One of our customers hires out unloading cells to food and drink warehouses for their peak seasons. They want a robot arm that takes cartons off pallets, complete from the floor to the gripper. Their units change site several times a year, meet new operators each time and get knocked about. We'd build 600 a year.

It has to carry 180 kg at the tool flange, gripper included, and reach 3,195 mm from the swing axis. Pallets stand on the floor, stacked up to 1.8 m, anywhere from 1.4 to 2.5 m from that axis and all the way round. A pick is anything from one 300 x 200 mm carton of 15 kg to a full row of 120 kg, always kept level. The three big axes should do at least 90°/s. Everything that stands on the floor must fit a 1 m square, and the lot must stay under 1,800 kg for their 2 t hoist. Motors, gears and electronics need IP65 because of cardboard dust and wet cleaning, and the machine has to pass ISO 10218-1. Their other grippers fit twelve M12 on a 125 mm circle with an 80 mm pilot and a 10 mm dowel, so keep that. Each site has 400 V three-phase, 6 bar air and a blower giving 0.35 bar of vacuum at 100 m³/h through a 65 mm hose. The control cabinet is a separate job.

Materials and bought parts should stay below €40,000 a robot, without the cabinet. We have lathes, mills, a large CNC router, grinding, gear cutting, sheet metal, welding and a paint line. Around us are foundries for iron and light alloys, forges, moulders, extruders, 3D printing bureaus and the usual drive and hydraulics suppliers.

---

**Reaching over the stack**

The highest pick decides the layout. A carton on a 1.8 m stack needs another 0.2 m to clear it. The gripper hangs 847 mm below the flange, and the pitch axis lies 250 mm above the flange, so that axis has to rise to about 3.1 m. A gantry would do it, but covering 2.5 m all round takes a frame over 5 m wide, and the floor limit is 1 m. So it is an arm.

I set the shoulder 350 mm out and 675 mm up, with links of 1,350 and 1,220 mm and a 280 mm wrist offset. With the lower arm 5° above level and the forearm level, the reach is 350 + 1,345 + 1,220 + 280 = 3,195 mm. Standing on the floor, this arm would need 3.06 m between shoulder and pitch axis for the far top carton, and its links give 2.57 m. On a 1,100 mm stand it needs 2.29 m. A concrete plinth of that height and 0.9 m square weighs about 2.1 t, which breaks the mass limit alone. I weld the stand from 120 mm and 100 mm square tube under a 30 mm plate. Its feet cover 900 x 900 mm.

Cartons stay level, so a sixth axis would be money for nothing. Parallelogram rods could keep the flange level without a pitch motor, but they add a chain of exposed pivots to grease, on a machine that changes hands every season. I take five driven axes, numbered 1, 2, 3, 5 and 6.

**The shoulder cannot carry it alone**

At full reach the payload puts 180 x 9.81 x 2.845 = 5,020 Nm on the shoulder. With the arm's own mass I estimate 10,600 Nm. A 27 Nm servo through 241:1 at 85% efficiency gives 5,530 Nm. I could double the drive, but the €40,000 argues for one motor type on all three big axes, so a balancer takes the rest.

A coil spring with the same force and rate would store about 11 kJ and weigh some 80 kg. A hydraulic cylinder against two nitrogen accumulators is much lighter. Bore 60 and rod 35 leave 1,865 mm² of oil area. At 136 bar that pulls 25.4 kN on a lever of 233 mm, or 5,900 Nm at full lean, and about 4,700 Nm is left for the motor. If the oil is lost, the brake still holds: 55 x 241 = 13,250 Nm.

The other axes:

- **Swing:** 216:1, 4,900 Nm rated and 12,250 peak. I estimate 3,600 kg·m² at full reach, so 105°/s takes about 0.5 s.
- **Elbow:** 221:1, 4,900 Nm rated against an estimated 4,250.
- **Pitch:** an 11 Nm motor at 141:1, rated 1,225 Nm. The payload asks 180 x 9.81 x 0.28 = 494 Nm.
- **Flange:** the same small motor at 92:1, 850 Nm rated.

The fastest motor turns at 107 x 241 / 6 = 4,300 rpm, below its 4,500. The cycloidal reducers are bought with their output bearings. Axes 1 and 6 use hollow ones with a spur pair beside them. Axis 1 thus leaves an 80 mm way through its bushes for nine cables and tubes.

**Iron below, aluminium above**

Base, column and lower arm are ductile iron. The forearm and wrist housing are A356-T6, because their mass loads both elbow and shoulder. At 600 a year, sand patterns pay and die-casting tools do not. Weldments of these closed, curved boxes would need many formed plates and still the same machining. Sand casting asks for 2° of draft, cored rooms with openings, and machining stock on each seat.

Aluminium needs help under screws. Eleven M10 clamp the wrist with about 450 kN, so a steel ring spreads that over the forearm's seat: 450 kN / 7,400 mm² = 61 MPa. At a friction of 0.15 on a 57 mm radius they hold 3,850 Nm, against the axis' peak of 3,060.

Hose brackets, hatch and box lid are laser-cut sheet. Pins, cable tubes and the tool flange are turned. Spur gears are hobbed, case-hardened and ground.

**A full turn and a little more**

To leave no dead sector, the swing has to pass 180° both ways, which a fixed stop prevents. A dog on the column therefore pushes a sliding stop along a curved channel on the back of the base. The stop travels 23.5° each way and the dog trails its middle by 17°, so the dog halts 6.5° past the rear, at 186.5°. The working range is ±185°.

The slider is a tube between two wedges. The drive's peak loads it with 12,250 / 0.296 = 41 kN, and it yields at 443 mm² x 235 MPa = 104 kN. An overrun at full speed, about 6 kJ, should fold it, and then it is replaced. Polyurethane buffers guard axes 2 and 3.

**Holding one carton or a row**

The pad has 72 cells of 46 mm. All together lift 72 x 1,662 mm² x 0.035 MPa = 4.2 kN, against 1.2 kN for the 120 kg row. The smallest carton, lying squarely and wholly under the pad, fully covers at least eight cells, or 465 N against 147 N. Open cells must not drain the blower, so each breathes through a 1.2 mm hole. All 72 open pass about 45 m³/h.

**Hoses, assembly, moving site**

The harness has 1.3 m between its clamps in the base and on the column, so it twists by 185 / 1.3 = 142° per metre at the ends of the swing. The gripper's hoses run outside the wrist, which holds axis 6 to −5° to 185° while this gripper is fitted. Its pad is symmetric, so half a turn sets any carton.

Reducers and motors go into the bare links first. Then the column goes onto the base, and lower arm, balancer, forearm and wrist follow. Each motor comes off with four screws, and a sprung gauge pin in a notch finds each axis' zero again on site. Three M20 threads in the column take lifting eyes. Two pins on a 740 mm circle place the robot on its stand.

**Check**

- **180 kg:** not shown yet. If the links are 5% heavier than estimated, the shoulder motor has to give about 4,980 of its 5,530 Nm at full reach, and more with cold nitrogen. The links' masses and centres have to be worked out first. Castings and joints are to be load-tested.
- **3,195 mm, and the pallet zone:** met by geometry. The tightest pick, 1.4 m out and 0.7 m up, needs about 146° at the elbow, of 155°, and about 149° when the pad overhangs a single carton toward the robot. The gripper's hoses have to be tried in that folded pose.
- **All round:** met, ±185°.
- **90°/s:** met, 105, 107 and 114°/s.
- **Picks:** met on static force for one carton, and for a row under the 740 mm pad. A 1,200 mm row would stick out 230 mm at each end, so the buyer has to name the longest row, and the pad may have to grow. The pad is one vacuum zone, so a single carton has to be taken from a corner of a layer, with the rest of the pad overhanging. Porous board and fast moves are to be tested.
- **1 m square:** met, 900 mm over the feet. The suction hose's slack loop hangs outside it, above the floor.
- **1,800 kg:** met by estimate, 1,093 + 340 + 45 = 1,478 kg. The drawn pieces add up to about 5% more. To be weighed. Crews in a hurry will lift robot and stand bolted together, 1,478 x 1.05 = 1,552 kg, so the three lifting eyes are sized for that. Folded and under the lifting frame, the robot alone puts 520 kg on the most loaded eye. The stand hangs on the swing axis and adds at most 41% of its 357 kg. With the whole gripper counted there too, that makes 520 x 1.05 + 146 + 47 = 739 kg. M16 eyes carry only 700 kg each, so these are M20, good for 1,200.
- **IP65:** designed in with O-rings, lip seals and gaskets; to be tested. Cable ways and gripper are open, so the gripper's pilot valves and vacuum switch, still unrated, must be bought to IP65.
- **ISO 10218-1:** to be assessed. The buffers of axes 2 and 3 take only setting-up speed; from full speed the controller must stop the arm. So both axes need safety-rated limits on position and speed, all the way from resolver to brake, that stop them before the buffers. The cabinet must be ordered to that, and the converter board has to be rated for it too. The stopping angles have to be measured before release, and picks near the ends may become slower.
- **Tool flange:** met, twelve M12 on a 125 mm circle, an 80 mm pilot and a 10 mm dowel.
- **Site supplies:** met, with 400 V motors, air units for 10 bar and about 45 of the blower's 100 m³/h.
- **Site changes and knocks:** open. Sixteen M16 anchors hold the feet. Their pull in each floor, and blows to gripper and brackets, are still to be calculated.
- **€40,000:** not costed. Drives, castings and materials have to be priced before release. The shared motors, five axes, iron lower links and sand patterns serve it.

Three weak spots remain. With a bursting disc of 280 bar, which the accumulators would stand, the balancer's pull could reach 52 kN, and 29 mm out that is 1,510 Nm on each pin's collar, which starts to gap at about 1,450. So the disc is one of 238 bar ± 5%, which bursts at 250 bar at most: 25 MPa x 1,865 mm² x 0.029 m = 1,350 Nm. That is only 7% under the gap, so the preload of the pins' screws has to be checked. The normal maximum, 200 bar, gives 37 kN and about 1,070 Nm. The disc's lowest bursting pressure, 226 bar, clears it by 13%. Being so near the working pressure, the disc may need changing more often. The flat locating pin is 14 mm across its flats and leaves only about 0.04 mm each way along the line to its partner, so the 740 mm pitch must be held closely in both stand and base. And a robot that has struck a stop hard needs an inspection and new stop parts before it goes out again.

design.py (build123d, millimetres) builds the pieces and their assembly, and ends with product, the parts list, where each made piece names the folder of its shop programs. Part 1 of 5:

FILE: design.py
"""Five-axis palletizing robot, 180 kg at 3,195 mm, on a welded stand and with a vacuum gripper."""
import math
from bisect import bisect
from functools import cache
from itertools import accumulate
from typing import NamedTuple

from build123d import *


# ---------------------------------------------------------------- axes and pose
# Every link has its own frame on its axis: x forward, y to the robot's left, z up.
SHOULDER_X, SHOULDER_Z = 350, 675
ARM_L, FOREARM_L = 1350, 1220
WRIST_X, FLANGE_DROP = 280, 250
STAND_H = 1100
CELL, HEADING = -18, -66  # the cell's grid, and where the arm points
LEAN, DROP = 11, 19  # lower arm from upright, forearm below level

BASE = Pos(0, 0, STAND_H) * Rot(0, 0, CELL - 90)
COLUMN = Pos(0, 0, STAND_H) * Rot(0, 0, HEADING)
ARM = COLUMN * Pos(SHOULDER_X, 0, SHOULDER_Z) * Rot(0, LEAN, 0)
FOREARM = ARM * Pos(0, 0, ARM_L) * Rot(0, DROP - LEAN, 0)
WRIST = FOREARM * Pos(FOREARM_L, 0, 0) * Rot(0, -DROP, 0)
TOOL = WRIST * Pos(WRIST_X, 0, -FLANGE_DROP) * Rot(0, 0, CELL - HEADING)


def up(z, x=0, y=0):
    return Plane((x, y, z), (1, 0, 0), (0, 0, 1))


def down(z, x=0, y=0):
    return Plane((x, y, z), (1, 0, 0), (0, 0, -1))


def left(y, x=0, z=0):
    return Plane((x, y, z), (1, 0, 0), (0, 1, 0))


def right(y, x=0, z=0):
    return Plane((x, y, z), (1, 0, 0), (0, -1, 0))


def front(x, y=0, z=0):
    return Plane((x, y, z), (0, 1, 0), (1, 0, 0))


def rear(x, y=0, z=0):
    return Plane((x, y, z), (0, -1, 0), (-1, 0, 0))


def polar(r, angle):
    return r * math.cos(math.radians(angle)), r * math.sin(math.radians(angle))


def circle_of(count, pcd, first=0):
    return tuple(polar(pcd / 2, first + 360 * k / count) for k in range(count))


def corners(dx, dy, x=0, y=0):
    return tuple((x + i * dx / 2, y + j * dy / 2) for i, j in ((1, 1), (-1, 1), (-1, -1), (1, -1)))


def facing(plane, offset=0):
    """The face that meets this one."""
    return Plane(plane.offset(offset).origin, plane.x_dir, -plane.z_dir)


def radial(plane, r, angle, height):
    """A face that looks outward from a plane's axis."""
    out = plane.x_dir * polar(1, angle)[0] + plane.y_dir * polar(1, angle)[1]
    return Plane(plane.origin + out * r + plane.z_dir * height, plane.z_dir, out)


COARSE = {3: 0.5, 4: 0.7, 5: 0.8, 6: 1, 8: 1.25, 10: 1.5, 12: 1.75, 16: 2, 20: 2.5, 24: 3}
CLEAR = {3: 3.4, 4: 4.5, 5: 5.5, 6: 6.6, 8: 9, 10: 11, 12: 13.5, 16: 17.5, 24: 26}
HEAD = {3: (5.5, 2.5), 4: (7, 3), 5: (8.5, 4), 6: (10, 5), 8: (13, 6), 10: (16, 8), 12: (18, 10), 16: (24, 14)}  # ISO 4762: head and key


class Holes(NamedTuple):
    """Like holes in one face. kind: drill, tap, ream or face (flat-bottomed); sink: a counterbore's diameter and depth; fine: a fine thread's pitch."""
    plane: Plane
    spots: tuple
    d: float
    depth: float
    kind: str = "drill"
    through: bool = False
    sink: tuple = ()
    fine: float = 0

    @property
    def pitch(self):
        return self.fine or COARSE[self.d]

    @property
    def pilot(self):
        """Diameter and depth of the drilled hole."""
        if self.kind == "tap":
            return round(self.d - self.pitch + 0.001, 1), self.depth + (0 if self.through else 2.5 * self.pitch)
        if self.kind == "ream":
            return self.d - (0.2 if self.d <= 13 else 0.5), self.depth
        return self.d, self.depth


class Seat(NamedTuple):
    """A stepped bore: (diameter, depth) from its face, and the lead-in at its mouth."""
    plane: Plane
    steps: tuple
    lead: float = 1


class Turned(NamedTuple):
    """A round piece along z from start: (diameter, up to z) outside and inside. ends: the two outer end chamfers; threads: (diameter, pitch); leads: (diameter, at the mouth, length) of the cones at a step's +z end that lead a seal in."""
    start: float
    outside: tuple
    inside: tuple = ()
    ends: tuple = (1, 1)
    threads: tuple = ()
    leads: tuple = ()


class Sheet(NamedTuple):
    """Sheet with parallel bends. x runs along the underside, through the corners of the bends: outline (x, y, corner radius), holes (x, y, d), bends (x, angle), windows (x, y, w, h)."""
    t: float
    outline: tuple
    holes: tuple = ()
    bends: tuple = ()
    windows: tuple = ()

    @property
    def radius(self):
        return 1.5 * self.t


def oblong(dx, dy, r, x=0, y=0):
    return tuple((*p, r) for p in corners(dx, dy, x, y))


def sized(spots, d):
    return tuple((*p, d) for p in spots)


ONE = ((0, 0),)
EDGE = 0.5  # chamfer on turned shoulders and on the rims of plates
BRUSHED_EDGE = 0.3  # what the deburring brushes take off a sheet's rim and windows
PILOT_PLAY = 0.06  # off the diameter of every spigot
# Beside a spigot or a round dowel, a diamond pin only clocks: its head is relieved toward that centre
DIAMOND_HEADS = {5: (0.8, 0.03), 8: (1.2, 0.06), 10: (1.5, 0.06), 12: (1.8, 0.06)}  # by the pin's size: width of the two lands, and their play
DRAFT, WINDOW_R = 2, 3
SPOT_FACE = (24, 3)  # under a plug that has no boss: diameter, depth
PORT_RING, PORT_RING_SEAT = (13, 2), (17, 1.5)  # O-ring where an oil way crosses a joint, and its counterbore


# ---------------------------------------------------------------- motors and reducers
class Motor(NamedTuple):
    name: str
    flange: float
    flange_t: float
    pilot: float  # pilot and screw circle to IEC 60072
    pcd: float
    screw: int
    across: float
    corner: float
    length: float
    bore: float
    stack: tuple  # the stator's room along the axis
    rotor: float
    bearing: tuple
    spline: tuple  # ISO 14: minor, major, width of six splines
    shaft_l: float
    end_screw: int
    sockets: tuple  # thread and height of the power and the signal socket
    kg: float


class Reducer(NamedTuple):
    name: str
    od: float
    flange: float
    spigot: float
    height: float
    carrier: float
    out: float  # from the case's seat to the output face
    plate: float
    disc: float
    bearing: float
    pins: tuple  # count, circle, diameter
    throw: float
    cranks: float  # radius of the cranks' circle
    cam: float
    stage: float  # teeth of a crank's gear to those of the input gear
    gear_w: float
    hollow: float
    case_bolts: tuple  # count, thread, circle, length
    out_bolts: tuple  # places, thread, circle, length; the first place takes the dowel
    dowel: float
    kg: float

    @property
    def ratio(self):
        return 1 + self.pins[0] * self.stage

    @property
    def sun(self):
        return self.cranks / (1 + self.stage)

    @property
    def band(self):
        """From where to where the discs run."""
        return self.plate - self.out, self.plate - self.out + 2 * self.disc + 1.5


class Spur(NamedTuple):
    module: float
    wheel: int
    pinion: int

    @property
    def centres(self):
        return self.module * (self.wheel + self.pinion) / 2


BIG_MOTOR = Motor("AC servo motor 400 V, flange 192, 27 N m, 80 N m peak, 4500 rpm, 24 V brake 55 N m, resolver, oil-tight shaft", 192, 16, 180, 215, 12, 180, 96, 300, 164, (24, 200), 100, (35, 72, 17), (23, 28, 6), 36, 10, ((40, 245), (23, 283)), 27)
SMALL_MOTOR = Motor("AC servo motor 400 V, flange 126, 11 N m, 35 N m peak, 4500 rpm, 24 V brake 13 N m, resolver, oil-tight shaft", 126, 11, 110, 130, 8, 116, 57, 215, 102, (20, 135), 60, (20, 47, 14), (13, 16, 3.5), 30, 6, ((23, 160), (23, 196)), 11)
MOTOR_PILOT_L, SHAFT_SHOULDER = 8, 10
MOTOR_PAD, SMALL_MOTOR_PAD = (188, 188, 26), (128, 128, 28)
SHAFT_HOLE, SMALL_SHAFT_HOLE = 66, 50  # cored, for the gear on the motor
SWING_REDUCER = Reducer("hollow cycloidal reducer 40:1, 4900 N m", 500, 32, 420, 90, 350, 44, 42, 24, 18, (52, 380, 11), 2, 126, 84, 3 / 4, 14, 104, (18, 16, 462, 40), (18, 16, 310, 55), 12, 128)
SHOULDER_REDUCER = Reducer("cycloidal reducer 241:1, 7000 N m", 404, 50, 335, 60, 275, 62, 42, 22, 18, (40, 300, 11), 2, 84, 70, 6, 14, 0, (20, 16, 368, 60), (18, 16, 235, 50), 12, 92)
ELBOW_REDUCER = Reducer("cycloidal reducer 221:1, 4900 N m", 325, 45, 270, 56, 220, 57, 42, 20, 18, (40, 240, 9), 1.5, 65, 54, 5.5, 14, 0, (20, 12, 298, 55), (14, 16, 182, 50), 12, 55)
PITCH_REDUCER = Reducer("cycloidal reducer 141:1, 1225 N m", 222, 32, 180, 34, 140, 41, 27, 13, 10, (40, 156, 6), 1, 45, 36, 3.5, 10, 0, (12, 8, 202, 40), (12, 10, 114, 45), 8, 15)
FLANGE_REDUCER = Reducer("hollow cycloidal reducer 21:1, 980 N m", 250, 30, 205, 32, 166, 37, 24, 12, 9, (60, 180, 4.5), 0.8, 68, 22, 1 / 3, 8, 72, (12, 8, 228, 35), (12, 8, 148, 25), 8, 17)
CRANK_PHASE, SPIGOT_L = 15, 14
SWING_SPUR, FLANGE_SPUR = Spur(2, 135, 25), Spur(1.5, 114, 26)
BACKLASH = 0.08

# Where each reducer's case and each motor is seated; z points away from the output.
SWING_Z, SHOULDER_Y, ELBOW_Y, PITCH_Y, FLANGE_Z = 290, -80, -25, 25, -193
DECK_Z, DECK_TOP, RECESS_Y, ELBOW_PAD_Y, PITCH_PAD_Y, DRUM_TOP = 470, 464, 40, 114, 107, -95
SWING_SEAT, SWING_MOTOR = up(SWING_Z), Plane((-SWING_SPUR.centres, 0, DECK_Z), (0, 1, 0), (0, 0, 1))
SHOULDER_SEAT, SHOULDER_MOTOR = left(SHOULDER_Y, SHOULDER_X, SHOULDER_Z), Plane((SHOULDER_X, RECESS_Y, SHOULDER_Z), (-1, 0, 0), (0, 1, 0))
ELBOW_SEAT, ELBOW_MOTOR = left(ELBOW_Y), left(ELBOW_PAD_Y)
PITCH_SEAT, PITCH_MOTOR = left(PITCH_Y), Plane((0, PITCH_PAD_Y, 0), (0, 0, -1), (0, 1, 0))
FLANGE_SEAT, FLANGE_MOTOR = up(FLANGE_Z, WRIST_X), Plane((WRIST_X, FLANGE_SPUR.centres, DRUM_TOP), (-1, 0, 0), (0, 0, 1))

# Oil ports, all on milled faces. Axes 1 and 2 are filled from above and drained from below, axis 1 up to the level plug beside its spur gear; axes 3, 5 and 6 are turned to fill and drain
SWING_PORTS = [up(DECK_TOP - SPOT_FACE[1], -38, 98), radial(SWING_SEAT, 246, 270, 122)]
SWING_DRAIN, DRAIN_D = (110, 45), 8  # through the carrier into the base: radius and angle
SHOULDER_PORTS = [radial(SHOULDER_SEAT, r, a, 62) for r, a in ((215, -90), (239, 80))]
ELBOW_PORTS = [radial(ELBOW_SEAT, 178, a, 62) for a in (-95, 150)]
PITCH_PORTS = [radial(PITCH_SEAT, 119, a, 36) for a in (-130, 140)]
FLANGE_PORTS = [radial(FLANGE_SEAT, 129, a, 42) for a in (0, 250)]
BIG_PLUG, SMALL_PLUG = (16, 1.5, 12, 21, 8), (10, 1, 8, 14, 5)  # DIN 908: thread, pitch, length, collar, key

# Zeroing: the sprung pin of a cartridge on one link drops into the notch of a stud on the next.
# They meet at A1 = 180, A2 = -90, A3 = 90, A5 = 0 and A6 = 0. Every seat is milled in the set-up that cuts its axis' bore.
ARM_NOTCH_BOSS, WRIST_NOTCH_BOSS, EAR_W = 17, 23, 26
NOTCH_STUD, NOTCH_D, STUD_H, GAUGE_GAP = Turned(-8, ((7.95, 0), (14, 7)), ends=(0.5, 2)), 4, 7, 2
GAUGE_SEAT_X, GAUGE_PAD, GAUGE_DOWEL = 98, (58, 24, 8), (5, 16)  # each bar lies on a milled pad, on a dowel and a diamond pin
GAUGE_SCREWS, GAUGE_DOWELS = (tuple((GAUGE_SEAT_X + side * pitch / 2, 0) for side in (-1, 1)) for pitch in (22, 44))
GAUGE_BAR = Sheet(8, oblong(136, 20, 6, 59))
GAUGE_BAR_TAP = Holes(up(GAUGE_BAR.t), ONE, 8, GAUGE_BAR.t, "tap", True)
GAUGE_BAR_HOLES = [GAUGE_BAR_TAP, Holes(up(GAUGE_BAR.t), GAUGE_SCREWS, CLEAR[6], GAUGE_BAR.t, through=True), Holes(up(GAUGE_BAR.t), GAUGE_DOWELS, GAUGE_DOWEL[0], GAUGE_BAR.t, "ream", True)]
SHOULDER_GAUGE, ELBOW_GAUGE, FLANGE_GAUGE = radial(SHOULDER_SEAT, 222, 54, -64), radial(ELBOW_SEAT, 178, -113, -61), radial(FLANGE_SEAT, 131, 195, -47)
PITCH_GAUGE, FLANGE_NOSE = radial(PITCH_SEAT, 129, 180, 15), 33

# ---------------------------------------------------------------- stand
STAND_W, STAND_T, FOOT_T = 800, 30, 12
STAND_SKIM, STAND_SEAT_R = 2, 335  # the top's four corners, from this radius out, are milled to one plane after welding
STAND_UNDER = STAND_SKIM - STAND_T
STAND_EDGE = 1  # chamfer round the top's underside and round its seats
LEG, RAIL, TUBE_WALL, TUBE_R = 120, 100, 6, 10
LEG_PITCH, LEG_L, RAIL_L = STAND_W - LEG - 10, STAND_H + STAND_UNDER - FOOT_T, STAND_W - 2 * LEG - 10
RAIL_LEVELS = (STAND_UNDER - RAIL / 2, -795)
FOOT_BOLTS = tuple(polar(390, 45 + 90 * k + a) for k in range(4) for a in (-12, 12))  # eight M24 on a 780 circle
FOOT_PINS = circle_of(2, 740, 45)
STAND_CLAMP, HATCH_SCREWS = (-360, -360), corners(380, 380)
STAND_TOP, STAND_SEAT = Sheet(STAND_T, oblong(STAND_W, STAND_W, 15), ((0, 0, 400),)), up(-STAND_UNDER)
HATCH_TAPS = Holes(down(0), HATCH_SCREWS, 6, STAND_T, "tap", True)
STAND_TOP_HOLES = [Holes(STAND_SEAT, FOOT_BOLTS, 24, -STAND_UNDER, "tap", True), Holes(STAND_SEAT, FOOT_PINS, 16, 12, "ream"), Holes(STAND_SEAT.offset(-12), FOOT_PINS, 8, -STAND_UNDER - 12, "tap", True),
                   Holes(STAND_SEAT, (STAND_CLAMP,), 10, -STAND_UNDER, "tap", True)]
STAND_HATCH = Sheet(3, oblong(430, 430, 40), sized(HATCH_SCREWS, CLEAR[6]))  # shuts the way to the connectors' backs
STAND_FOOT = Sheet(FOOT_T, oblong(230, 230, 15), (*sized(corners(175, 175), 18), (0, 0, 20)))  # for M16 floor anchors
RAIL_VENT = Holes(right(-RAIL / 2, 0, RAIL_L / 2), ONE, 6, TUBE_WALL, through=True)
LOCATING_PIN = Turned(-11, ((15.95, 0), (19.95, 28)), ((CLEAR[8], 28),), (1, 2))
PIN_FLATS, FLAT_FOOT = 14, 2

# ---------------------------------------------------------------- base
BASE_W, BASE_CORNER_D, BASE_SCALLOP = 754, 900, (300, 638)  # scallop: radius, distance of its centre
SOLE_Z, BASE_FLANGE_Z, BASE_H, BASE_CEILING, BASE_EYE = 4, 37, 254, 214, 92
SOLE_PAD = (381, 232, 70)  # radius, length, width
BELL = ((322, 30), (268, 62), (236, 115), (223, 180), (218, BASE_H))
BELL_RIB, FOOT_SWELL = (200, 76, 28, 248), (235, 132, 52, 82)  # ribs up both sides, swells toward the feet: radius of the centre, radii below and above, top
BELL_ROOM = ((296, SOLE_Z - 6), (250, 46), (217, 106), (204, 165), (199, BASE_CEILING))
HOUSING_X, HOUSING_W, HOUSING_H, HOUSING_WINDOW, HOUSING_ROOM = -381, 334, 220, (260, 140, 120), (296, 180, 116)  # connector housing; window and room: width, height, level
# Sliding stop of axis 1: the dog pushes two wedges, with a tube between them, to the end of their grooves, 1.5 degrees past the range.
# The tube bears the drive's peak (41 kN; it yields at 104). The loaded arm at full reach and speed (6 kJ) folds it at 130 kN over 48 mm, and it is then renewed
STOP_R, STOP_ARC, STOP_TRAVEL = 296, 39, 23.5  # arc and travel in degrees each way
CHANNEL_R, STOP_WALL_R, STOP_PAD_R, CHANNEL_H = 254, 342, 378, 50  # channel and cover are like halves, open toward the axis
DOG_WAY, GROOVE_H, GROOVE_RELIEF, STOP_PLAY = 20, 35.3, 16, 0.3  # depths in each half; holes at the groove's corners
STOP_SLEEVE, SLEEVE_VENT = (50, 3, 75), Holes(left(25), ONE, 3, 4, through=True)  # diameter, wall, length
SLIDER_W, SLIDER_H, SLIDER_T, SLIDER_WEDGE = 60, 70, 19.5, 17
STOP_SCREWS, STOP_DOWELS = (tuple(polar((STOP_WALL_R + STOP_PAD_R) / 2, 180 + a) for a in angles) for angles in ((-22, -7, 7, 22), (-14.5, 14.5)))
STOP_DOWEL, STOP_DOWEL_IN = (20, 100), 24  # both are round, as both bear the blow; cover, channel and base are reamed through as a set
CHANNEL_HOLES = Holes(up(CHANNEL_H), STOP_SCREWS, CLEAR[16], CHANNEL_H, through=True)
CHANNEL_DOWELS = Holes(up(CHANNEL_H), STOP_DOWELS, STOP_DOWEL[0], CHANNEL_H, "ream", True)
SWING_GAUGE_Z, COVER_TOP = 313, BASE_H + 2 * CHANNEL_H
SWING_GAUGE = Holes(rear(-STOP_PAD_R, 0, COVER_TOP - SWING_GAUGE_Z), ONE, 8, STOP_PAD_R - STOP_WALL_R + 1, "tap", True)
COVER_SINKS = Holes(down(0), STOP_SCREWS, 26, 16, "face")
PANEL = rear(HOUSING_X, 0, HOUSING_WINDOW[2])
PANEL_SCREWS = (*corners(300, 160), (150, 0), (-150, 0))
MOTOR_INLET, DATA_INLET, TOOL_INLET, AIR_INLET, EARTH_BOLT = (0, 30), (-95, -35), (-45, -35), (45, -35), (95, -35)
INLET_SCREWS = corners(130, 32, *MOTOR_INLET)  # size 24B heavy-duty connector
PANEL_SPACER = (6.4, 12, 2)  # sets the gasket's squeeze
PANEL_GASKET = Sheet(3, oblong(328, 186, 10), sized(PANEL_SCREWS, 13), windows=((0, 0, *HOUSING_WINDOW[:2]),))
CONNECTOR_PLATE = Sheet(5, PANEL_GASKET.outline, sized(PANEL_SCREWS, CLEAR[6]), windows=((*MOTOR_INLET, 112, 36),))
CONNECTOR_PLATE_HOLES = [Holes(up(5), INLET_SCREWS, 4, 5, "tap", True), Holes(up(5), (DATA_INLET, TOOL_INLET, AIR_INLET), 20, 5, "tap", True, fine=1.5), Holes(up(5), (EARTH_BOLT,), 8, 5, "tap", True)]
SWING_TUBE = Turned(-28, ((100.08, -4), (112, 0), (103.9, 8), (100.8, 10.65), (103.9, 18), (100, 230)), ((90, 230),), (1, 2))
# The harness is gripped behind the connectors and again over axis 1. The 1.3 m between lie in a loop in the bell and twist by about 140 degrees a metre at the ends of the range; a bush lines each end of the tube
ROOF_SEAT, TUBE_BUSH = down(HOUSING_ROOM[2] + HOUSING_ROOM[1] / 2, -232), (80, 98, 6, 20)  # bush: bore, collar, its height, length in the tube

# ---------------------------------------------------------------- column
RING_R = 250
DRUM = ((0, SWING_Z), (RING_R, SWING_Z), (RING_R, 388), (233, 408), (226, DECK_TOP), (0, DECK_TOP))
SWING_ROOM, SHOULDER_ROOM = ((414, 96), (390, 144), (98, 190)), ((329, 45), (372, 96))
NOTCH = (34, 320, 352, 219)  # pockets over the case screws: width, from z, to z, inner radius
# rows: x, z low, z high, -y of the left side, -y of the right side, fullness
CHEEK = [(-215, 320, 430, -60, 200, (3, 3)), (-150, 250, 505, -172, 220, (3, 3)), (0, 170, 645, -238, 240, (3, 3.2)), (120, 230, 772, -218, 240, (3, 3.5)), (240, 385, 857, -186, 240, (3, 3.8)),
         (350, 430, 887, -152, 240, (3, 4)), (450, 478, 862, -118, 240, (3, 4)), (510, 535, 814, -95, 240, (3, 4)), (545, 591, 759, -76, 240, (3, 4)), (561, 650, 700, -55, 240, (3, 4))]
CHEEK_FOOT, COLUMN_WALL = 360, 18
TAIL = [(-575, 628, 676, -18, 120, 4), (-535, 600, 692, -42, 128, 5), (-400, 540, 692, -102, 128, 6), (-250, 468, 692, -146, 128, 6), (-100, 410, 692, -160, 128, 6), (40, 400, 692, -160, 124, 6), (135, 420, 685, -140, 70, 6)]
WELL = ((80, -45), (20, -112), (-290, -112), (-528, -100), (-528, 16), (-400, 76), (-250, 122), (-60, 135), (80, 90))
RECESS = (156, (195, 590), 52)  # round the shoulder motor: radius, and centre and radius of its lower rear corner
RECESS_WINDOW = (105, 590, 64)  # cable way
DOG, DOG_ROOT = (332, 64, 292, 320), ((236, 52), (268, 32))  # reach, width, from z, to z; its flank flares into the ring
SWING_NOTCH, SWING_NOSE, DOG_SEAT = front(DOG[0], 0, SWING_GAUGE_Z), STOP_PAD_R - DOG[0] - STUD_H - GAUGE_GAP, 44
SHOULDER_STOP = ((245, 86.5, 1), (245, -51.5, -1))  # each end: the buffer's radius, the cam's angle from upright as it touches, and the sense of the blow
LUG_SCOOP = (100, right(-131, 180, 492))  # room for the balancer's lug while the rear buffer is squeezed
TAIL_POCKET = ((-500, 45, 655), 25, ((-48, 20), (48, 20), (22, -36), (-48, -14)))  # in the tail's left side: middle and slant of its floor, outline
COLUMN_EARTH = (0, 100)
# The harness is clamped over axis 1, arches over the motor and leaves under the tail, 100 mm below the balancer's lowest place; from the drum it swings to the arm outside the balancer's plane.
WELL_SEATS, WELL_BOSS, DRUM_SEAT = (left(-102, 0, 600), left(-102, -300, 585)), (32, 30), radial(Plane.XY, 242, 236, 435)  # boss: diameter, length
WELL_TAPS = [Holes(facing(face, -WELL_BOSS[1]), ONE, 10, WELL_BOSS[1], "tap", True) for face in WELL_SEATS]
LOAD_SEATS = [left(y, x, z) for y, z in ((233, 555), (243, 445)) for x in (0, 110)]  # M16, for the user's equipment
# Threads for three DIN 580 M20 eyebolts (1,200 kg each), round the folded robot's centre of mass; under the lifting frame the most loaded bears 520 kg, and at most 739 with stand and gripper. The eyebolts come off on site
LIFTING_SEATS, LIFTING_BOSS_D = [up(SHOULDER_Z + 215, SHOULDER_X, -53), up(698, -275, -122), up(698, 30, 138)], 44
BOX_AT, BOX_FEET = (-445, -35, 698), ((-552, -85), (-552, -5), (-335, -114), (-335, 108))

# ---------------------------------------------------------------- converter box and board
BOX_L, BOX_W, BOX_H, BOX_WALL, BOX_R = 180, 140, 86.6, 4, 8
BOARD_L, BOARD_W, BOARD_T, BOARD_POST = 140, 120, 1.6, 10
BOARD_HOLES, LID_POSTS = (*corners(126, 100), (-17, 20), (17, 20)), corners(152, 112)
BOX_SCREWS = tuple((x - BOX_AT[0], y - BOX_AT[1]) for x, y in BOX_FEET)
BOX_FLOOR = Sheet(6, ((125, 158, 12), (70, 158, 12), (-122, 76, 12), (-122, -93, 12), (125, -93, 12)), sized(BOX_SCREWS, CLEAR[8]))
BOX_FLOOR_HOLES = [Holes(up(6), BOARD_HOLES, 3, 6, "tap", True), Holes(up(6), LID_POSTS, 5, 6, "tap", True)]
BOARD_PLUGS = tuple((x, y) for y in (28, 12) for x in (-34, 0, 34))
BOX_GLANDS = Holes(left(BOX_W / 2), tuple((x, -z) for z in (42, 70) for x in (-34, 0, 34)), 16, BOX_WALL, "tap", True, fine=1.5)
BOX_LID = Sheet(3, oblong(BOX_L + 4, BOX_W + 4, 10), sized(LID_POSTS, CLEAR[5]))
LID_SEAL, LID_SEAL_BORE = (7, 9, 1), 5.7  # a bonded seal under each screw's head: its steel ring, and the bore of its lip
BOX_GASKET = Sheet(5, BOX_LID.outline, windows=((0, 0, BOX_L - 14, BOX_W - 14),))

# ---------------------------------------------------------------- spur stages of axes 1 and 6
SWING_GEAR, SWING_GEAR_W = Turned(0, ((274, 24), (118, 36), (110.02, 52)), ((108, 5), (103, 52)), (0.5, 1)), 24
SWING_GEAR_HOLES = Holes(up(SWING_GEAR_W), circle_of(8, 131), CLEAR[6], SWING_GEAR_W, through=True)
SWING_PINION, SWING_PINION_W = Turned(0, ((54, 26), (42, 61)), ((32, 14), (23, 61)), (0.5, 1)), 26
FLANGE_GEAR, FLANGE_GEAR_W = Turned(0, ((174, 15), (85, 21), (80.02, 31)), ((77, 5), (72, 31)), (0.5, 1)), 15
FLANGE_GEAR_HOLES = Holes(up(FLANGE_GEAR_W), circle_of(8, 94), CLEAR[4], FLANGE_GEAR_W, through=True)
FLANGE_PINION, FLANGE_PINION_W = Turned(0, ((42, 18), (30, 44.5)), ((19, 8.5), (13, 44.5)), (0.5, 1)), 18
SWING_GEAR_Z, FLANGE_GEAR_Z = 110, 44  # above the reducer's seat
SWING_BEARING, SWING_SEAL = (110, 140, 16), (100, 120, 12)
FLANGE_BEARING, FLANGE_SEAL = (80, 100, 10), (70, 90, 10)
# Each large gear runs between two like bearings: it stands on the one in its reducer's carrier, and the housing's shoulder shuts in the upper one.
CENTRE_BEARINGS, END_PLAY = {SWING_REDUCER: SWING_BEARING, FLANGE_REDUCER: FLANGE_BEARING}, 0.2

# ---------------------------------------------------------------- balancer: z runs from its rear pin
BALANCER_Y, PIN_FACE_Y, TAIL_PIN = -200, -171, (-535, 655)
LUG_PIN, LUG_R, LUG_T, LUG_BOSS_D, TAIL_BOSS_D = polar(250, 170), 45, 34, 84, 80
# Both pivots are sealed roller bearings with a grease nipple. The one in the cap keeps the cylinder upright; the one in the rod's eye aligns itself, and floats between a shoulder and a circlip.
TAIL_BEARING, EYE_BEARING, EYE_FLOAT = (35, 62, 36), (35, 72, 28), 0.5
TAIL_CIRCLIP, EYE_CIRCLIP, CIRCLIP_PLAY = (59, 6, 2), (75, -6.4, 2.5), 0.15  # DIN 471 and DIN 472: groove, the ring's width outward from it, thickness
CAP_W, EYE_W, EYE_CHEEK, EYE_R, EYE_SHANK = 26, 40, 22, 44, (46, 80)
# The pins are 635 to 946 apart over the range of axis 2. The piston has room from 633 to 995, so that the arm's cam meets its lug first, even with the buffer gone.
# Every seal goes on over a 15 degree cone. The oil port and the thread lie in wider bores, which the piston's seal passes untouched.
BALANCER_TUBE = Turned(58, ((80, 511),), ((63, 74), (60, 461), (62, 486), (69, 491), (68, 511)), (6, 1), ((68, 2),), ((60, 62, 3.5), (62, 64, 3.5)))
BALANCER_CAP = Turned(-45, ((89, 58), (62.9, 72)), ends=(22, 1))  # welded all round into the tube's bevel, in the jig that holds the pads
BALANCER_GLAND = Turned(470, ((61.9, 474.5), (57.2, 480), (61.9, 491), (68, 506), (65, 511), (79, 536)), ((35.08, 515), (45, 523), (35.08, 529), (45, 536)), (1, 2), ((68, 2),))
GLAND_RING, BACKUP_RING = (57, 3), (57.2, 62, 1.4)  # they share a groove; the back-up ring shuts the gap on the air side
SCARF, GLAND_GROOVE = (22, 0.3), [z for _, z in BALANCER_GLAND.outside[:2]]  # the back-up ring's cut: slant and width
BALANCER_PISTON = Turned(0, ((59.9, 14), (50, 21.5), (59.9, 36)), ((24, 27), (26, 36)), threads=((24, 2),), leads=((26, 27.4, 2.5),))
BALANCER_ROD = Turned(0, ((24, 24.5), (21, 28), (25.94, 30.5), (22.8, 33.15), (25.94, 36), (35, 470), (32, 481), (21, 485), (24, 507)), ends=(1.5, 1.5), threads=((24, 2),), leads=((35, 32, 5.5),))
PISTON_TO_PIN, CAP_FLAT_END, OIL_PORT_Z = BALANCER_ROD.outside[6][1] + EYE_SHANK[1], 48, BALANCER_GLAND.start - 3
# Piston and eye are tightened to 300 N m against the flats on the rod's neck, which stays outside the wiper; a set screw locks each.
ROD_FLATS, ROD_LOCK_L = (27, BALANCER_ROD.outside[5][1], BALANCER_ROD.outside[6][1]), 10  # across, from z, to z
PISTON_HOLES = Holes(down(0), circle_of(2, 42, 90), 6, 8)  # for a pin spanner
PISTON_LOCK, EYE_LOCK = (Holes(front(x, 0, z), ONE, 6, x - BALANCER_ROD.outside[0][0] / 2 + 1, "tap", True) for x, z in ((30, 7), (EYE_SHANK[0] / 2, 18 - EYE_SHANK[1])))
# An M16 screw through each pin draws its collar onto the casting with 110 kN, which holds 1,450 N m; the pull's moment is 1,070 at 200 bar, and 1,350 at most as the disc bursts.
# The pins are pressed into the inner rings; the washer bears on the pin's end.
PIN_SEAT, PIN_REACH = (50, 10), PIN_FACE_Y - BALANCER_Y
BALANCER_PIN, EYE_PIN = (Turned(-9, ((49.97, 0), (70, 8.5), (44, PIN_REACH - w / 2), (d + 0.01, PIN_REACH + w / 2 + 0.1)), ((CLEAR[16], PIN_REACH + w / 2 + 0.1),), (1, 0.5)) for d, _, w in (TAIL_BEARING, EYE_BEARING))
PIN_WASHER = Turned(0, ((44, 6),), ((CLEAR[16], 6),), (0.5, 1))
GLAND_HOLES = Holes(up(BALANCER_GLAND.outside[-1][1]), circle_of(2, 62), 6, 7)  # for a pin spanner
# The manifold is screwed to two saddle pads, which are welded all round to the tube (7 mm fillets) and then faced; the oil passes the front one, inside an O-ring.
PAD_L, PAD_TOP, PAD_LEVELS = 40, 54, (275, OIL_PORT_Z)
MANIFOLD, MANIFOLD_Z, GALLERY_X = (36, 45), (170, 500), PAD_TOP + 14
PAD_TAPS, PAD_PORT = Holes(front(PAD_TOP), corners(31, 26), 6, 11, "tap"), Holes(front(PAD_TOP), ONE, 10, 16, through=True)
TUBE_PORT = Holes(front(BALANCER_TUBE.outside[0][0] / 2, 0, OIL_PORT_Z), ONE, PAD_PORT.d, 12, through=True)
MANIFOLD_FACE, PORT_SEAL = front(PAD_TOP + MANIFOLD[0]), Holes(rear(PAD_TOP, 0, OIL_PORT_Z), ONE, *PORT_RING_SEAT, "face")
MANIFOLD_SCREWS = tuple((y, level + z) for level in PAD_LEVELS for y, z in PAD_TAPS.spots)
ACCUMULATOR_PORTS = Holes(MANIFOLD_FACE, tuple((0, PAD_LEVELS[0] + z) for z in (-70, 70)), 18, 14.5, "tap", fine=1.5)
GAUGE_PORT = Holes(MANIFOLD_FACE, ((0, 445),), 12, 14.5, "tap", fine=1.5)
GALLERY_ENDS = (down(MANIFOLD_Z[0], GALLERY_X), up(MANIFOLD_Z[1], GALLERY_X))
MANIFOLD_HOLES = [*(Holes(end, ONE, 14.5, 166) for end in GALLERY_ENDS), PORT_SEAL, Holes(PORT_SEAL.plane, ONE, PAD_PORT.d, 12), Holes(MANIFOLD_FACE, MANIFOLD_SCREWS, CLEAR[6], MANIFOLD[0], through=True),
                  ACCUMULATOR_PORTS, GAUGE_PORT, *(Holes(end, ONE, 16, 15, "tap", fine=1.5) for end in GALLERY_ENDS)]
CAP_R, VENT_Z = BALANCER_CAP.outside[0][0] / 2, 40
BREATHER_FACE = rear(-CAP_R, 0, VENT_Z)  # vents the room behind the piston
CAP_VENT = [Holes(BREATHER_FACE, ONE, 10, 10, "tap", fine=1), Holes(BREATHER_FACE, ONE, 5, CAP_R + 2), Holes(up(BALANCER_CAP.outside[-1][1]), ONE, 8, BALANCER_CAP.outside[-1][1] - VENT_Z)]
CAP_BORE = Seat(left(CAP_W / 2), ((TAIL_BEARING[1], CAP_W),), 0.5)
EYE_BORE = Seat(left(EYE_CHEEK), ((EYE_BEARING[1], EYE_CHEEK + EYE_BEARING[2] / 2 + EYE_FLOAT), (65, EYE_W)), 0.5)
EYE_GROOVE = left(EYE_BEARING[2] / 2 + EYE_FLOAT)
CAP_NIPPLE, EYE_NIPPLE = Holes(down(BALANCER_CAP.start), ONE, 6, 8, "tap"), Holes(radial(left(0), EYE_R, 35, 0), ONE, 6, 10, "tap", True)
CAP_GREASE_WAY = Holes(CAP_NIPPLE.plane, ONE, 3, 15, through=True)
EYE_TAP = Holes(down(-EYE_SHANK[1]), ONE, 24, 28, "tap", fine=2)

# ---------------------------------------------------------------- lower arm
# stations from the shoulder's face to the elbow's: inner y, z, outer y, z, half width, fullness
ARM_STATIONS = [(-145, 200, -145, -200, 200, 2), (-172, 202, -205, -186, 200, 2), (-181, 204, -268, -150, 199, 2.1), (-189, 207, -328, -90, 197, 2.3), (-197, 212, -368, -5, 195, 2.6),
                (-205, 221, -382, 105, 192, 3), (-212, 250, -385, 240, 184, 3.4), (-214, 400, -382, 400, 168, 3.6), (-208, 700, -368, 700, 144, 3.6), (-194, 950, -352, 950, 132, 3.6),
                (-178, 1100, -336, 1110, 136, 3.5), (-164, 1165, -324, 1215, 144, 3.2), (-150, 1183, -308, 1320, 151, 2.8), (-138, 1189, -276, 1410, 156, 2.4),
                (-127, 1191, -220, 1472, 158, 2.15), (-116, 1191, -152, 1502, 159, 2), (-90, 1191, -90, 1509, 159, 2)]
ARM_WALL, ARM_WEB = 17, 28
SHOULDER_HUB, ELBOW_HUB = (412, -134, 26), (330, -74, 30)  # rim: diameter, face, width
SHOULDER_ARCH, ELBOW_WINDOW, CORE_HOLE = (280, -170), (226, -110), (50, 940)  # diameter, and floor or height
ARM_CLAMPS = (right(-392, 0, 205), right(-350, 0, 1040))
CONDUIT_SEATS, ARM_EARTH = (right(SHOULDER_ARCH[1], 0, 30), right(ELBOW_WINDOW[1], 0, ARM_L - 40)), right(SHOULDER_ARCH[1], 0, -50)
ARM_NOTCHES = [Plane(Pos(*shift) * gauge.offset(-STUD_H - GAUGE_GAP).location) for shift, gauge in (((-SHOULDER_X, 0, -SHOULDER_Z), SHOULDER_GAUGE), ((0, 0, ARM_L), ELBOW_GAUGE))]
ARM_BOSSES = (right(-388, 0, 415), right(-381, 0, 595))  # spare seats for hose holders
# The controller brakes axes 2 and 3 inside their ranges from any speed. The buffers touch 1.5 degrees further out and guard the machine at setting-up speed (0.6 kJ each); one that is struck is renewed
ELBOW_STOP = ((195, -88.5, 1), (195, 113.5, -1))  # as at the shoulder, from the forearm's top
CAM_W, BUFFER_D, BUFFER_H, BUFFER_STUD = 50, 50, 40, (10, 22)
# Each cam grows out of its hub in a flared buttress and overhangs it by 35 mm at most: 85 MPa under the drive's peak of 65 kN. Rows: y, z low, z high, half width
SHOULDER_BUTTRESS = [(-224, 70, 340, 112), (-208, 90, 306, 88), (-186, 104, 288, 70), (-160, 108, 283, 58), (-139, 110, 281, 48)]
ELBOW_BUTTRESS = [(-190, 1066, 1290, 92), (-170, 1102, 1280, 72), (-146, 1118, 1275, 60), (-118, 1122, 1272, 52), (-96, 1124, 1270, 44)]
BUTTRESS_POCKETS = ((right(-164, 0, 216), 58), (right(-122, 0, 1186), 62))  # cored from inside the arm: floor and diameter
LUG_TIPS = (28, 50)  # thickness of the column's iron stop lugs, and of the forearm's aluminium ones
SHOULDER_LUG, ELBOW_LUG = (((0, -108), (76, -108), (tip, 33), (0, 33)) for tip in LUG_TIPS)  # from the middle of the face that is struck: back, and outward
SHOULDER_BUFFER_Y, SHOULDER_LUG_Y, ELBOW_BUFFER_Y = -106, -129, -62
ELBOW_LUG_Y, ELBOW_LUG_ENDS, ELBOW_LUG_RELIEF = ELBOW_BUFFER_Y - BUFFER_D / 2, (75, 3), 358

# ---------------------------------------------------------------- forearm
FOREARM_ROWS = [(-170, -21, 108, -170, 170, 4), (60, -21, 108, -166, 182, 4), (190, -24, 108, -128, 180, 3.6), (400, -62, 100, -96, 160, 3.2), (700, -95, 68, -88, 134, 3.2),
                (1000, -120, 18, -102, 114, 3.4), (1130, -127, 3, -113, 115, 3.6), (1337, -129, -2, -117, 117, 3.6)]
FOREARM_ROOM, FOREARM_WALL = [(105, -22, 108, -156, 182, 3.9), *FOREARM_ROWS[2:6], (1085, -125, -12, -110, 114, 3.5), (1160, -127, -14, -114, 115, 3.6)], 15
FOREARM_RIB = [(120, 70, 112, -16, 16, 2), (400, 70, 106, -12, 12, 2), (680, 45, 68, -6, 6, 2)]
ELBOW_RIM, ELBOW_ROOM = (328, 50), ((264, 45), (296, 86), (276, 100), (226, 112))
TIP_RIM, TIP_RECESS, TIP_RELIEF, TIP_WEB = (222, -10, 45), (142, -39), 256, 23
# The screws that carry the wrist bear on a steel ring, which spreads their 450 kN over its milled seat at 61 MPa
RING_OD, RING_BORE, RING_T, RING_SEAT = 136, 88, 8, (84, 138, 2)  # seat: diameters and depth
FOREARM_PORTS, FOREARM_PORT_D = (Plane(Pos(305, -34.5) * Rot(0, 0, -13) * right(0).location), right(-113, 1010)), 72  # cable ways, in the middle of the right wall
MAST_PAD, STAY_PAD = right(-92, 590), right(-112, 770)
BRACKET_PADS, MAST_SCREWS, PAD_SCREWS = ((MAST_PAD, (90, 80, 15)), (STAY_PAD, (72, 36, 12))), corners(60, 50), ((-20, 0), (20, 0))

# ---------------------------------------------------------------- wrist
WEB_Y, WEB_WALL, WEB_HOLE = 55, 13, (114, -92, 56)
WEB_PORT = right(36, *WEB_HOLE[:2])
WEB = [(-115, -115, 115, -46, 26, 4), (40, -128, 108, -70, 26, 4), (110, -160, 50, -92, 26, 3.6), (175, -178, -55, -84, 26, 3.4), (250, -180, -104, -55, 26, 3.4)]
PITCH_RIM, PITCH_ROOM, COWL_D = 224, ((174, 56),), 178
DRUM_D, FLANGE_ROOM, MOTOR_BOSS = 250, ((199, 35), (184, 64), (66, 110)), (132, -168, 22)  # boss: width, underside, corner
TOOL_FLANGE = Turned(0, ((178, 25),), ((80, 8), (70, 17), (80.4, 20), (166, 25)))
TOOL_BOLTS, TOOL_DOWEL, ADAPTER_PIN = circle_of(12, 125, 15), ((62.5, 0),), (10, 20)
WRIST_TUBE = Turned(-11, ((70.04, -3), (79.8, 0), (71.9, 6), (68.8, 8.65), (71.9, 14), (70, 140)), ((60, 140),), (1, 2))

# ---------------------------------------------------------------- hose brackets
SUCTION_D, DRESS_D, HARNESS_D = 65, 50, 44
CLAMP_STEM, GRIP_STEM, TALL_STEM, CONDUIT_STEM, CLAMP_STUD = 38, 80, 100, 120, 24
# The gripper's hoses run outside the wrist, with slack for half a turn of axis 6; as the pad is symmetric, that sets a carton at any angle. These soft limits are loaded with the gripper's tool data
GRIPPER_LIMITS = (-5, 185)
HOSE_CUFF = Turned(-24, ((67, -3), (70, 25)), ((59.6, -5), (62, 0), (SUCTION_D, 25)))  # screwed onto the suction hose; z = 0 at the mouth of the valve's spigot
MAST_CLAMPS, MAST_STAY, STAY_CLAMP, SHIELD_CLAMP = ((425, 395), (425, 50)), (285, 90), (100, -152), (380, -160)
MAST = Sheet(10, ((-40, -45, 12), (40, -45, 20), (300, 20, 20), (455, 20, 12), (455, 425, 12), (300, 425, 10), (235, 84, 20), (-40, 45, 12)), sized([*((z, x) for x, z in MAST_SCREWS), *MAST_CLAMPS, MAST_STAY], CLEAR[10]), ((338, -90),))
HOSE_STAY = Sheet(8, ((-42, 22, 10), (-42, -22, 10), (85, -185, 15), (128, -150, 15), (42, -15, 20), (42, 22, 10)), sized((*PAD_SCREWS, STAY_CLAMP), CLEAR[10]))
SHIELD_X, SHIELD_SCREWS, SHIELD_GUIDE = 347, ((16, -55), (16, 15)), (290, 10)
SHIELD = Sheet(6, ((0, -150, 8), (80, -150, 0), (315, -190, 0), (400, -190, 10), (400, -45, 10), (316, -45, 5), (316, 38, 10), (0, 38, 8)), (*sized(SHIELD_SCREWS, CLEAR[8]), *sized((SHIELD_CLAMP, SHIELD_GUIDE), CLEAR[10])), ((55, 90), (340, -90)))

# ---------------------------------------------------------------- gripper: z = 0 at the tool flange
ADAPTER_W, ADAPTER_R, ADAPTER_T, ADAPTER_PILOT = 190, 15, 25, (80 - PILOT_PLAY, 6)
SPACER, SPACER_WALL, SPACER_R, SPACER_L, DUCT_D = 120, 6, 6, 358, 60  # length between cap and plate
# The tube's ends stand in grooves, on flange sealant. Four tie rods inside it, at 30 kN each, keep both joints shut up to 4,300 N m; the side load's moment is 1,310
SPACER_SCREWS, TIE_RODS, TIE_ROD_L, SPACER_GROOVE, SPACER_PLAY = corners(156, 156), corners(84, 84), 420, (8, 2), 0.1  # groove: width, depth
SPACER_PLATE = Sheet(12, oblong(ADAPTER_W, ADAPTER_W, ADAPTER_R), (*sized(SPACER_SCREWS + TIE_RODS, CLEAR[12]), (0, 0, DUCT_D)))
SPACER_CAP = SPACER_PLATE._replace(t=20, holes=())
SPACER_CAP_HOLES = [Holes(down(0), SPACER_SCREWS, CLEAR[12], SPACER_CAP.t, through=True), Holes(down(0), TIE_RODS, 12, SPACER_CAP.t, "tap", True)]
SPACER_TOP = -ADAPTER_T - SPACER_CAP.t
SPACER_ENDS = SPACER_TOP - SPACER_L - SPACER_GROOVE[1], SPACER_TOP + SPACER_GROOVE[1]
BRIDGE_Z, LID_Z = SPACER_TOP - SPACER_L - SPACER_PLATE.t, -775
ADAPTER_HOLES = [Holes(down(-ADAPTER_T), TOOL_BOLTS[::2], CLEAR[12], ADAPTER_T, through=True, sink=(20, 13)), Holes(down(-ADAPTER_T), SPACER_SCREWS, 12, ADAPTER_T, "tap", True), Holes(up(0), TOOL_DOWEL, 10, 11, "ream")]
BRIDGE_L, BRIDGE_W, APRON = 270, 310, 70
BRIDGE = Sheet(8, oblong(BRIDGE_W + 2 * APRON, BRIDGE_L, 10), SPACER_PLATE.holes, ((-BRIDGE_W / 2, 90), (BRIDGE_W / 2, 90)))
LEG_X, LEG_SLOPE, LEG_FOOT_X = 128, 84, 205
LEG_TOP = BRIDGE_Z - BRIDGE.t
LEG_RUN = (LEG_TOP - LID_Z - 6) / math.sin(math.radians(LEG_SLOPE))
LEG_HOLE = LEG_RUN + LEG_FOOT_X - LEG_X - polar(LEG_RUN, LEG_SLOPE)[0]
GRIPPER_LEG = Sheet(6, ((-70, -132, 8), (70, -132, 0), (LEG_RUN - 25, -175, 0), (LEG_HOLE + 18, -175, 8), (LEG_HOLE + 18, 175, 8), (LEG_RUN - 25, 175, 0), (70, 132, 0), (-70, 132, 8)),
                    (*((x - LEG_X, y, CLEAR[12]) for x, y in SPACER_SCREWS if x > 0), *((LEG_HOLE, y, CLEAR[8]) for y in (-140, 0, 140))), ((0, LEG_SLOPE), (LEG_RUN, -LEG_SLOPE)))
# A web with a window is welded between the legs at the front and at the back, and makes a box of them.
WEB_TOP, WEB_FOOT, GRIPPER_WEB_Y = LEG_TOP - GRIPPER_LEG.t, LID_Z + 16, 118
WEB_EDGE = tuple((LEG_X - GRIPPER_LEG.t / math.sin(math.radians(LEG_SLOPE)) + (LEG_TOP - z) / math.tan(math.radians(LEG_SLOPE)), z, r) for z, r in ((WEB_FOOT, 3), (WEB_TOP, 14)))
GRIPPER_WEB = Sheet(6, (*WEB_EDGE, *((-x, z, r) for x, z, r in WEB_EDGE[::-1])), windows=((0, -605, 190, 236),))
LEG_FEET = tuple((x, y) for x in (-LEG_FOOT_X, LEG_FOOT_X) for y in (-140, 0, 140))
CHAMBER, CHAMBER_RIM, CHAMBER_FLOOR, CHAMBER_R = (760, 380, 40), 26, 8, 15
CORD_D, CORD_INSET, CORD_GROOVE = 3.5, 20.5, (5, 2.8)  # groove: width, depth
CHAMBER_SCREWS = (*((x, y) for x in (-350, -120, 120, 350) for y in (-180, 180)), (-370, 0), (370, 0))
SUCTION_HOLES = tuple((60 * (i - 5.5), 58 * (j - 2.5)) for i in range(12) for j in range(6)[::1 - 2 * (i % 2)])
RESTRICTOR = Holes(down(0), SUCTION_HOLES, 1.2, 3.5, through=True)  # an open cell draws 0.6 m3/h, all 72 only 45, so a small carton is held too
CHAMBER_HOLES = [Holes(up(CHAMBER[2]), CHAMBER_SCREWS, 6, 16, "tap"), Holes(up(CHAMBER_FLOOR), SUCTION_HOLES, 4, CHAMBER_FLOOR - RESTRICTOR.depth), RESTRICTOR]
SUCTION_LID = Sheet(12, oblong(780, 400, 12), ((0, 0, DUCT_D),))
MODULE_AT, SWITCH_AT, RELEASE_AT = (-62, -152), (110, -148), (-262, 0)
MODULE_SCREWS = tuple((MODULE_AT[0] + x, MODULE_AT[1]) for x in (-60, 60))
SUCTION_LID_HOLES = [Holes(up(12), CHAMBER_SCREWS, CLEAR[6], 12, through=True), Holes(up(12), LEG_FEET, 8, 12, "tap", True), Holes(up(12), MODULE_SCREWS, 6, 12, "tap", True), Holes(up(12), (SWITCH_AT, RELEASE_AT), 16, 12, "tap", True, fine=1.5)]
SUCTION_PAD = Sheet(20, oblong(740, 360, 15), sized(SUCTION_HOLES, 46))  # 72 cells lift 4.2 kN at 0.35 bar
DUCT_L = LEG_TOP - LID_Z
DUCT = Turned(-7, ((59.4, 4), (70, DUCT_L - 4), (59.4, DUCT_L + 7)), ((54, DUCT_L + 7),), (0.5, 0.5))

VALVE_FACE, VALVE_SCREWS = right(-SPACER / 2, 0, -240), corners(84, 96)
CARRIER_FACE, CARRIER_SCREWS = left(SPACER / 2, 0, -130), corners(70, 30)
SPARE_FACE, SPARE_SCREWS = front(SPACER / 2, 0, -350), ((0, -22), (0, 22))  # two spare threads, shut by screws
SPACER_HOLES = [Holes(face, spots, 6, SPACER_WALL, "tap", True) for face, spots in ((VALVE_FACE, VALVE_SCREWS), (CARRIER_FACE, CARRIER_SCREWS), (SPARE_FACE, SPARE_SCREWS))]
VALVE_PORT = Seat(VALVE_FACE, ((56, SPACER_WALL),), 0)
HOSE_ARM = Sheet(10, ((-385, 22, 12), (-385, -14, 12), (-165, -26, 10), (-165, -170, 10), (-100, -170, 10), (-100, -30, 10), (215, -30, 10), (215, 30, 10), (-100, 30, 0)))
ARM_CLAMP, BLOCK_AT, REGULATOR_AT = (-365, 4), (-132, -105), (172, 0)
BLOCK_SCREWS = tuple((BLOCK_AT[0], BLOCK_AT[1] + z) for z in (-48, 48))
REGULATOR_SCREWS = tuple((REGULATOR_AT[0] + x, REGULATOR_AT[1] + 16) for x in (-30, 30))
HOSE_ARM_HOLES = [Holes(up(HOSE_ARM.t), spots, d, HOSE_ARM.t, kind, True) for spots, d, kind in (((ARM_CLAMP,), CLEAR[10], "drill"), (CARRIER_SCREWS, CLEAR[6], "drill"), (BLOCK_SCREWS + REGULATOR_SCREWS, 6, "tap"))]


# ---------------------------------------------------------------- lofted bodies
def section(x, y0, y1, z0, z1, n, mid, slope):
    """The outline across X at x: y0 to y1 wide at height mid, z0 to z1 high. n, above and below: 2 an ellipse, 6 nearly square. Both halves lean in by slope, the draft."""
    y, half, edges = (y0 + y1) / 2, (y1 - y0) / 2, []
    for high, power in zip((z1 - mid, z0 - mid), n):
        lean = min(slope * abs(high), 0.6 * half)
        turns = [k * math.pi / 400 for k in range(401)]
        rise = [abs(math.sin(t)) ** (2 / power) if 0 < k < 400 else 0 for k, t in enumerate(turns)]
        fine = [Vector(x, y + (half - lean * r) * math.copysign(abs(math.cos(t)) ** (2 / power), math.cos(t)), mid + high * r) for t, r in zip(turns, rise)]
        run = [0, *accumulate((b - a).length for a, b in zip(fine, fine[1:]))]
        spots = [(bisect(run, s := run[-1] * k / 12) - 1, s) for k in range(1, 12)]
        points = [fine[0], *(fine[i] + (fine[i + 1] - fine[i]) * ((s - run[i]) / (run[i + 1] - run[i])) for i, s in spots), fine[-1]]
        ways = [Vector(0, -lean, way * high).normalized() * (run[-1] / 12) for way in (1, -1)]
        edges.append(Edge.make_spline(points, ways, parameters=list(range(13)), scale=False))
    return Wire(edges)


def rounded(s, depth, how):
    """Rows that close the end s over depth: a "dome", or a barrel about "y" or "z"."""
    x, y0, y1, z0, z1, n, mid = s
    y, out = (y0 + y1) / 2, []
    for f in (0.12, 0.2, 0.3, 0.4, 0.5, 0.6, 0.7, 0.8, 0.87, 0.93, 0.97, 0.99, 1):
        fy, fz = {"dome": (f, f), "y": (1, f), "z": (f, 1 - (1 - f) ** 4 * 1.3)}[how]
        out.append((x + depth * (1 - math.sqrt(1 - f * f)), y + (y0 - y) * fy, y + (y1 - y) * fy, mid + (z0 - mid) * fz, mid + (z1 - mid) * fz, n, mid))
    return out


def even(rows, most=40):
    """Rows at even steps, on curves that pass through the given ones and never overshoot them."""
    flat = [(*r[:5], *(r[5] if isinstance(r[5], tuple) else (r[5], r[5])), r[6]) for r in rows]
    steps = [math.hypot(b[0] - a[0], max(abs(v - u) for u, v in zip(a[1:5], b[1:5]))) for a, b in zip(flat, flat[1:])]
    rates = [[(v - u) / h for u, v in zip(a, b)] for a, b, h in zip(flat, flat[1:], steps)]
    slopes = [rates[0], *([2 * p * q / (p + q) if p * q > 0 else 0 for p, q in zip(a, b)] for a, b in zip(rates, rates[1:])), rates[-1]]
    out, count = [], min(max(round(sum(steps) / 15), 20), most)
    for i in range(count):
        s, k = i * sum(steps) / (count - 1), 0
        while k < len(steps) - 1 and s > steps[k]:
            s, k = s - steps[k], k + 1
        t, h = s / steps[k], steps[k]
        r = [(1 + 2 * t) * (1 - t) ** 2 * a + t * (1 - t) ** 2 * h * p + t * t * (3 - 2 * t) * b + t * t * (t - 1) * h * q for a, b, p, q in zip(flat[k], flat[k + 1], slopes[k], slopes[k + 1])]
        out.append((*r[:5], (r[5], r[6]), r[7]))
    return out


def body(rows, wall=0, start=None, end=None, at=Plane.XY):
    """A smooth solid along X through rows (x, y0, y1, z0, z1, n), parted at z = 0. start, end: (depth, how) rounds that end. With wall: the room inside."""
    rows = [(*r, 0) for r in rows]
    if wall:
        near = [(rows[max(k - 1, 0)], rows[min(k + 1, len(rows) - 1)]) for k in range(len(rows))]
        rows = [(r[0], *(r[i] + wall * math.hypot(1, (b[i] - a[i]) / (b[0] - a[0])) * (1 if i % 2 else -1) for i in range(1, 5)), *r[5:]) for r, (a, b) in zip(rows, near)]
    for way, how in ((1, start), (-1, end)):
        first, *rest = rows[::way]
        rows = ((rounded(first, way * how[0], how[1]) if how else [first]) + rest)[::way]
    rows = even(rows)
    near = [(rows[max(k - 1, 0)], rows[min(k + 1, len(rows) - 1)]) for k in range(len(rows))]
    steep = [min(math.hypot(1, max(abs(b[1] - a[1]), abs(b[2] - a[2])) / (b[0] - a[0])), 4) for a, b in near]
    return Solid.make_loft([at * section(*r, math.tan(math.radians(DRAFT)) * s) for r, s in zip(rows, steep)])


def bent_body(stations, wall=0):
    """A smooth solid that bends in the YZ plane, through stations (inner y, z, outer y, z, half width, n). With wall: the room inside."""
    wires = []
    for _, ya, za, yb, zb, n, half in even([(0, *s[:4], s[5], s[4]) for s in stations], 56):
        across = Vector(0, yb - ya, zb - za)
        plane = Plane((0, ya, za), across.cross(Vector(1, 0, 0)), (1, 0, 0))
        wires.append(plane * section(0, wall, across.length - wall, wall - half, half - wall, n, 0, math.tan(math.radians(DRAFT))))
    return Solid.make_loft(wires)


# ---------------------------------------------------------------- features
def rod(d, z0, z1, at=Plane.XY):
    return Solid.make_cylinder(d / 2, z1 - z0, at.offset(z0))


def block(x0, x1, y0, y1, z0, z1):
    return Solid.make_box(x1 - x0, y1 - y0, z1 - z0, Plane((x0, y0, z0)))


def spun(profile):
    """A closed (r, z) profile revolved about z."""
    return Solid.revolve(Face(Wire.make_polygon([(r, 0, z) for r, z in profile])), 360, Axis.Z)


def cut(*solids):
    add(list(solids), mode=Mode.SUBTRACT)
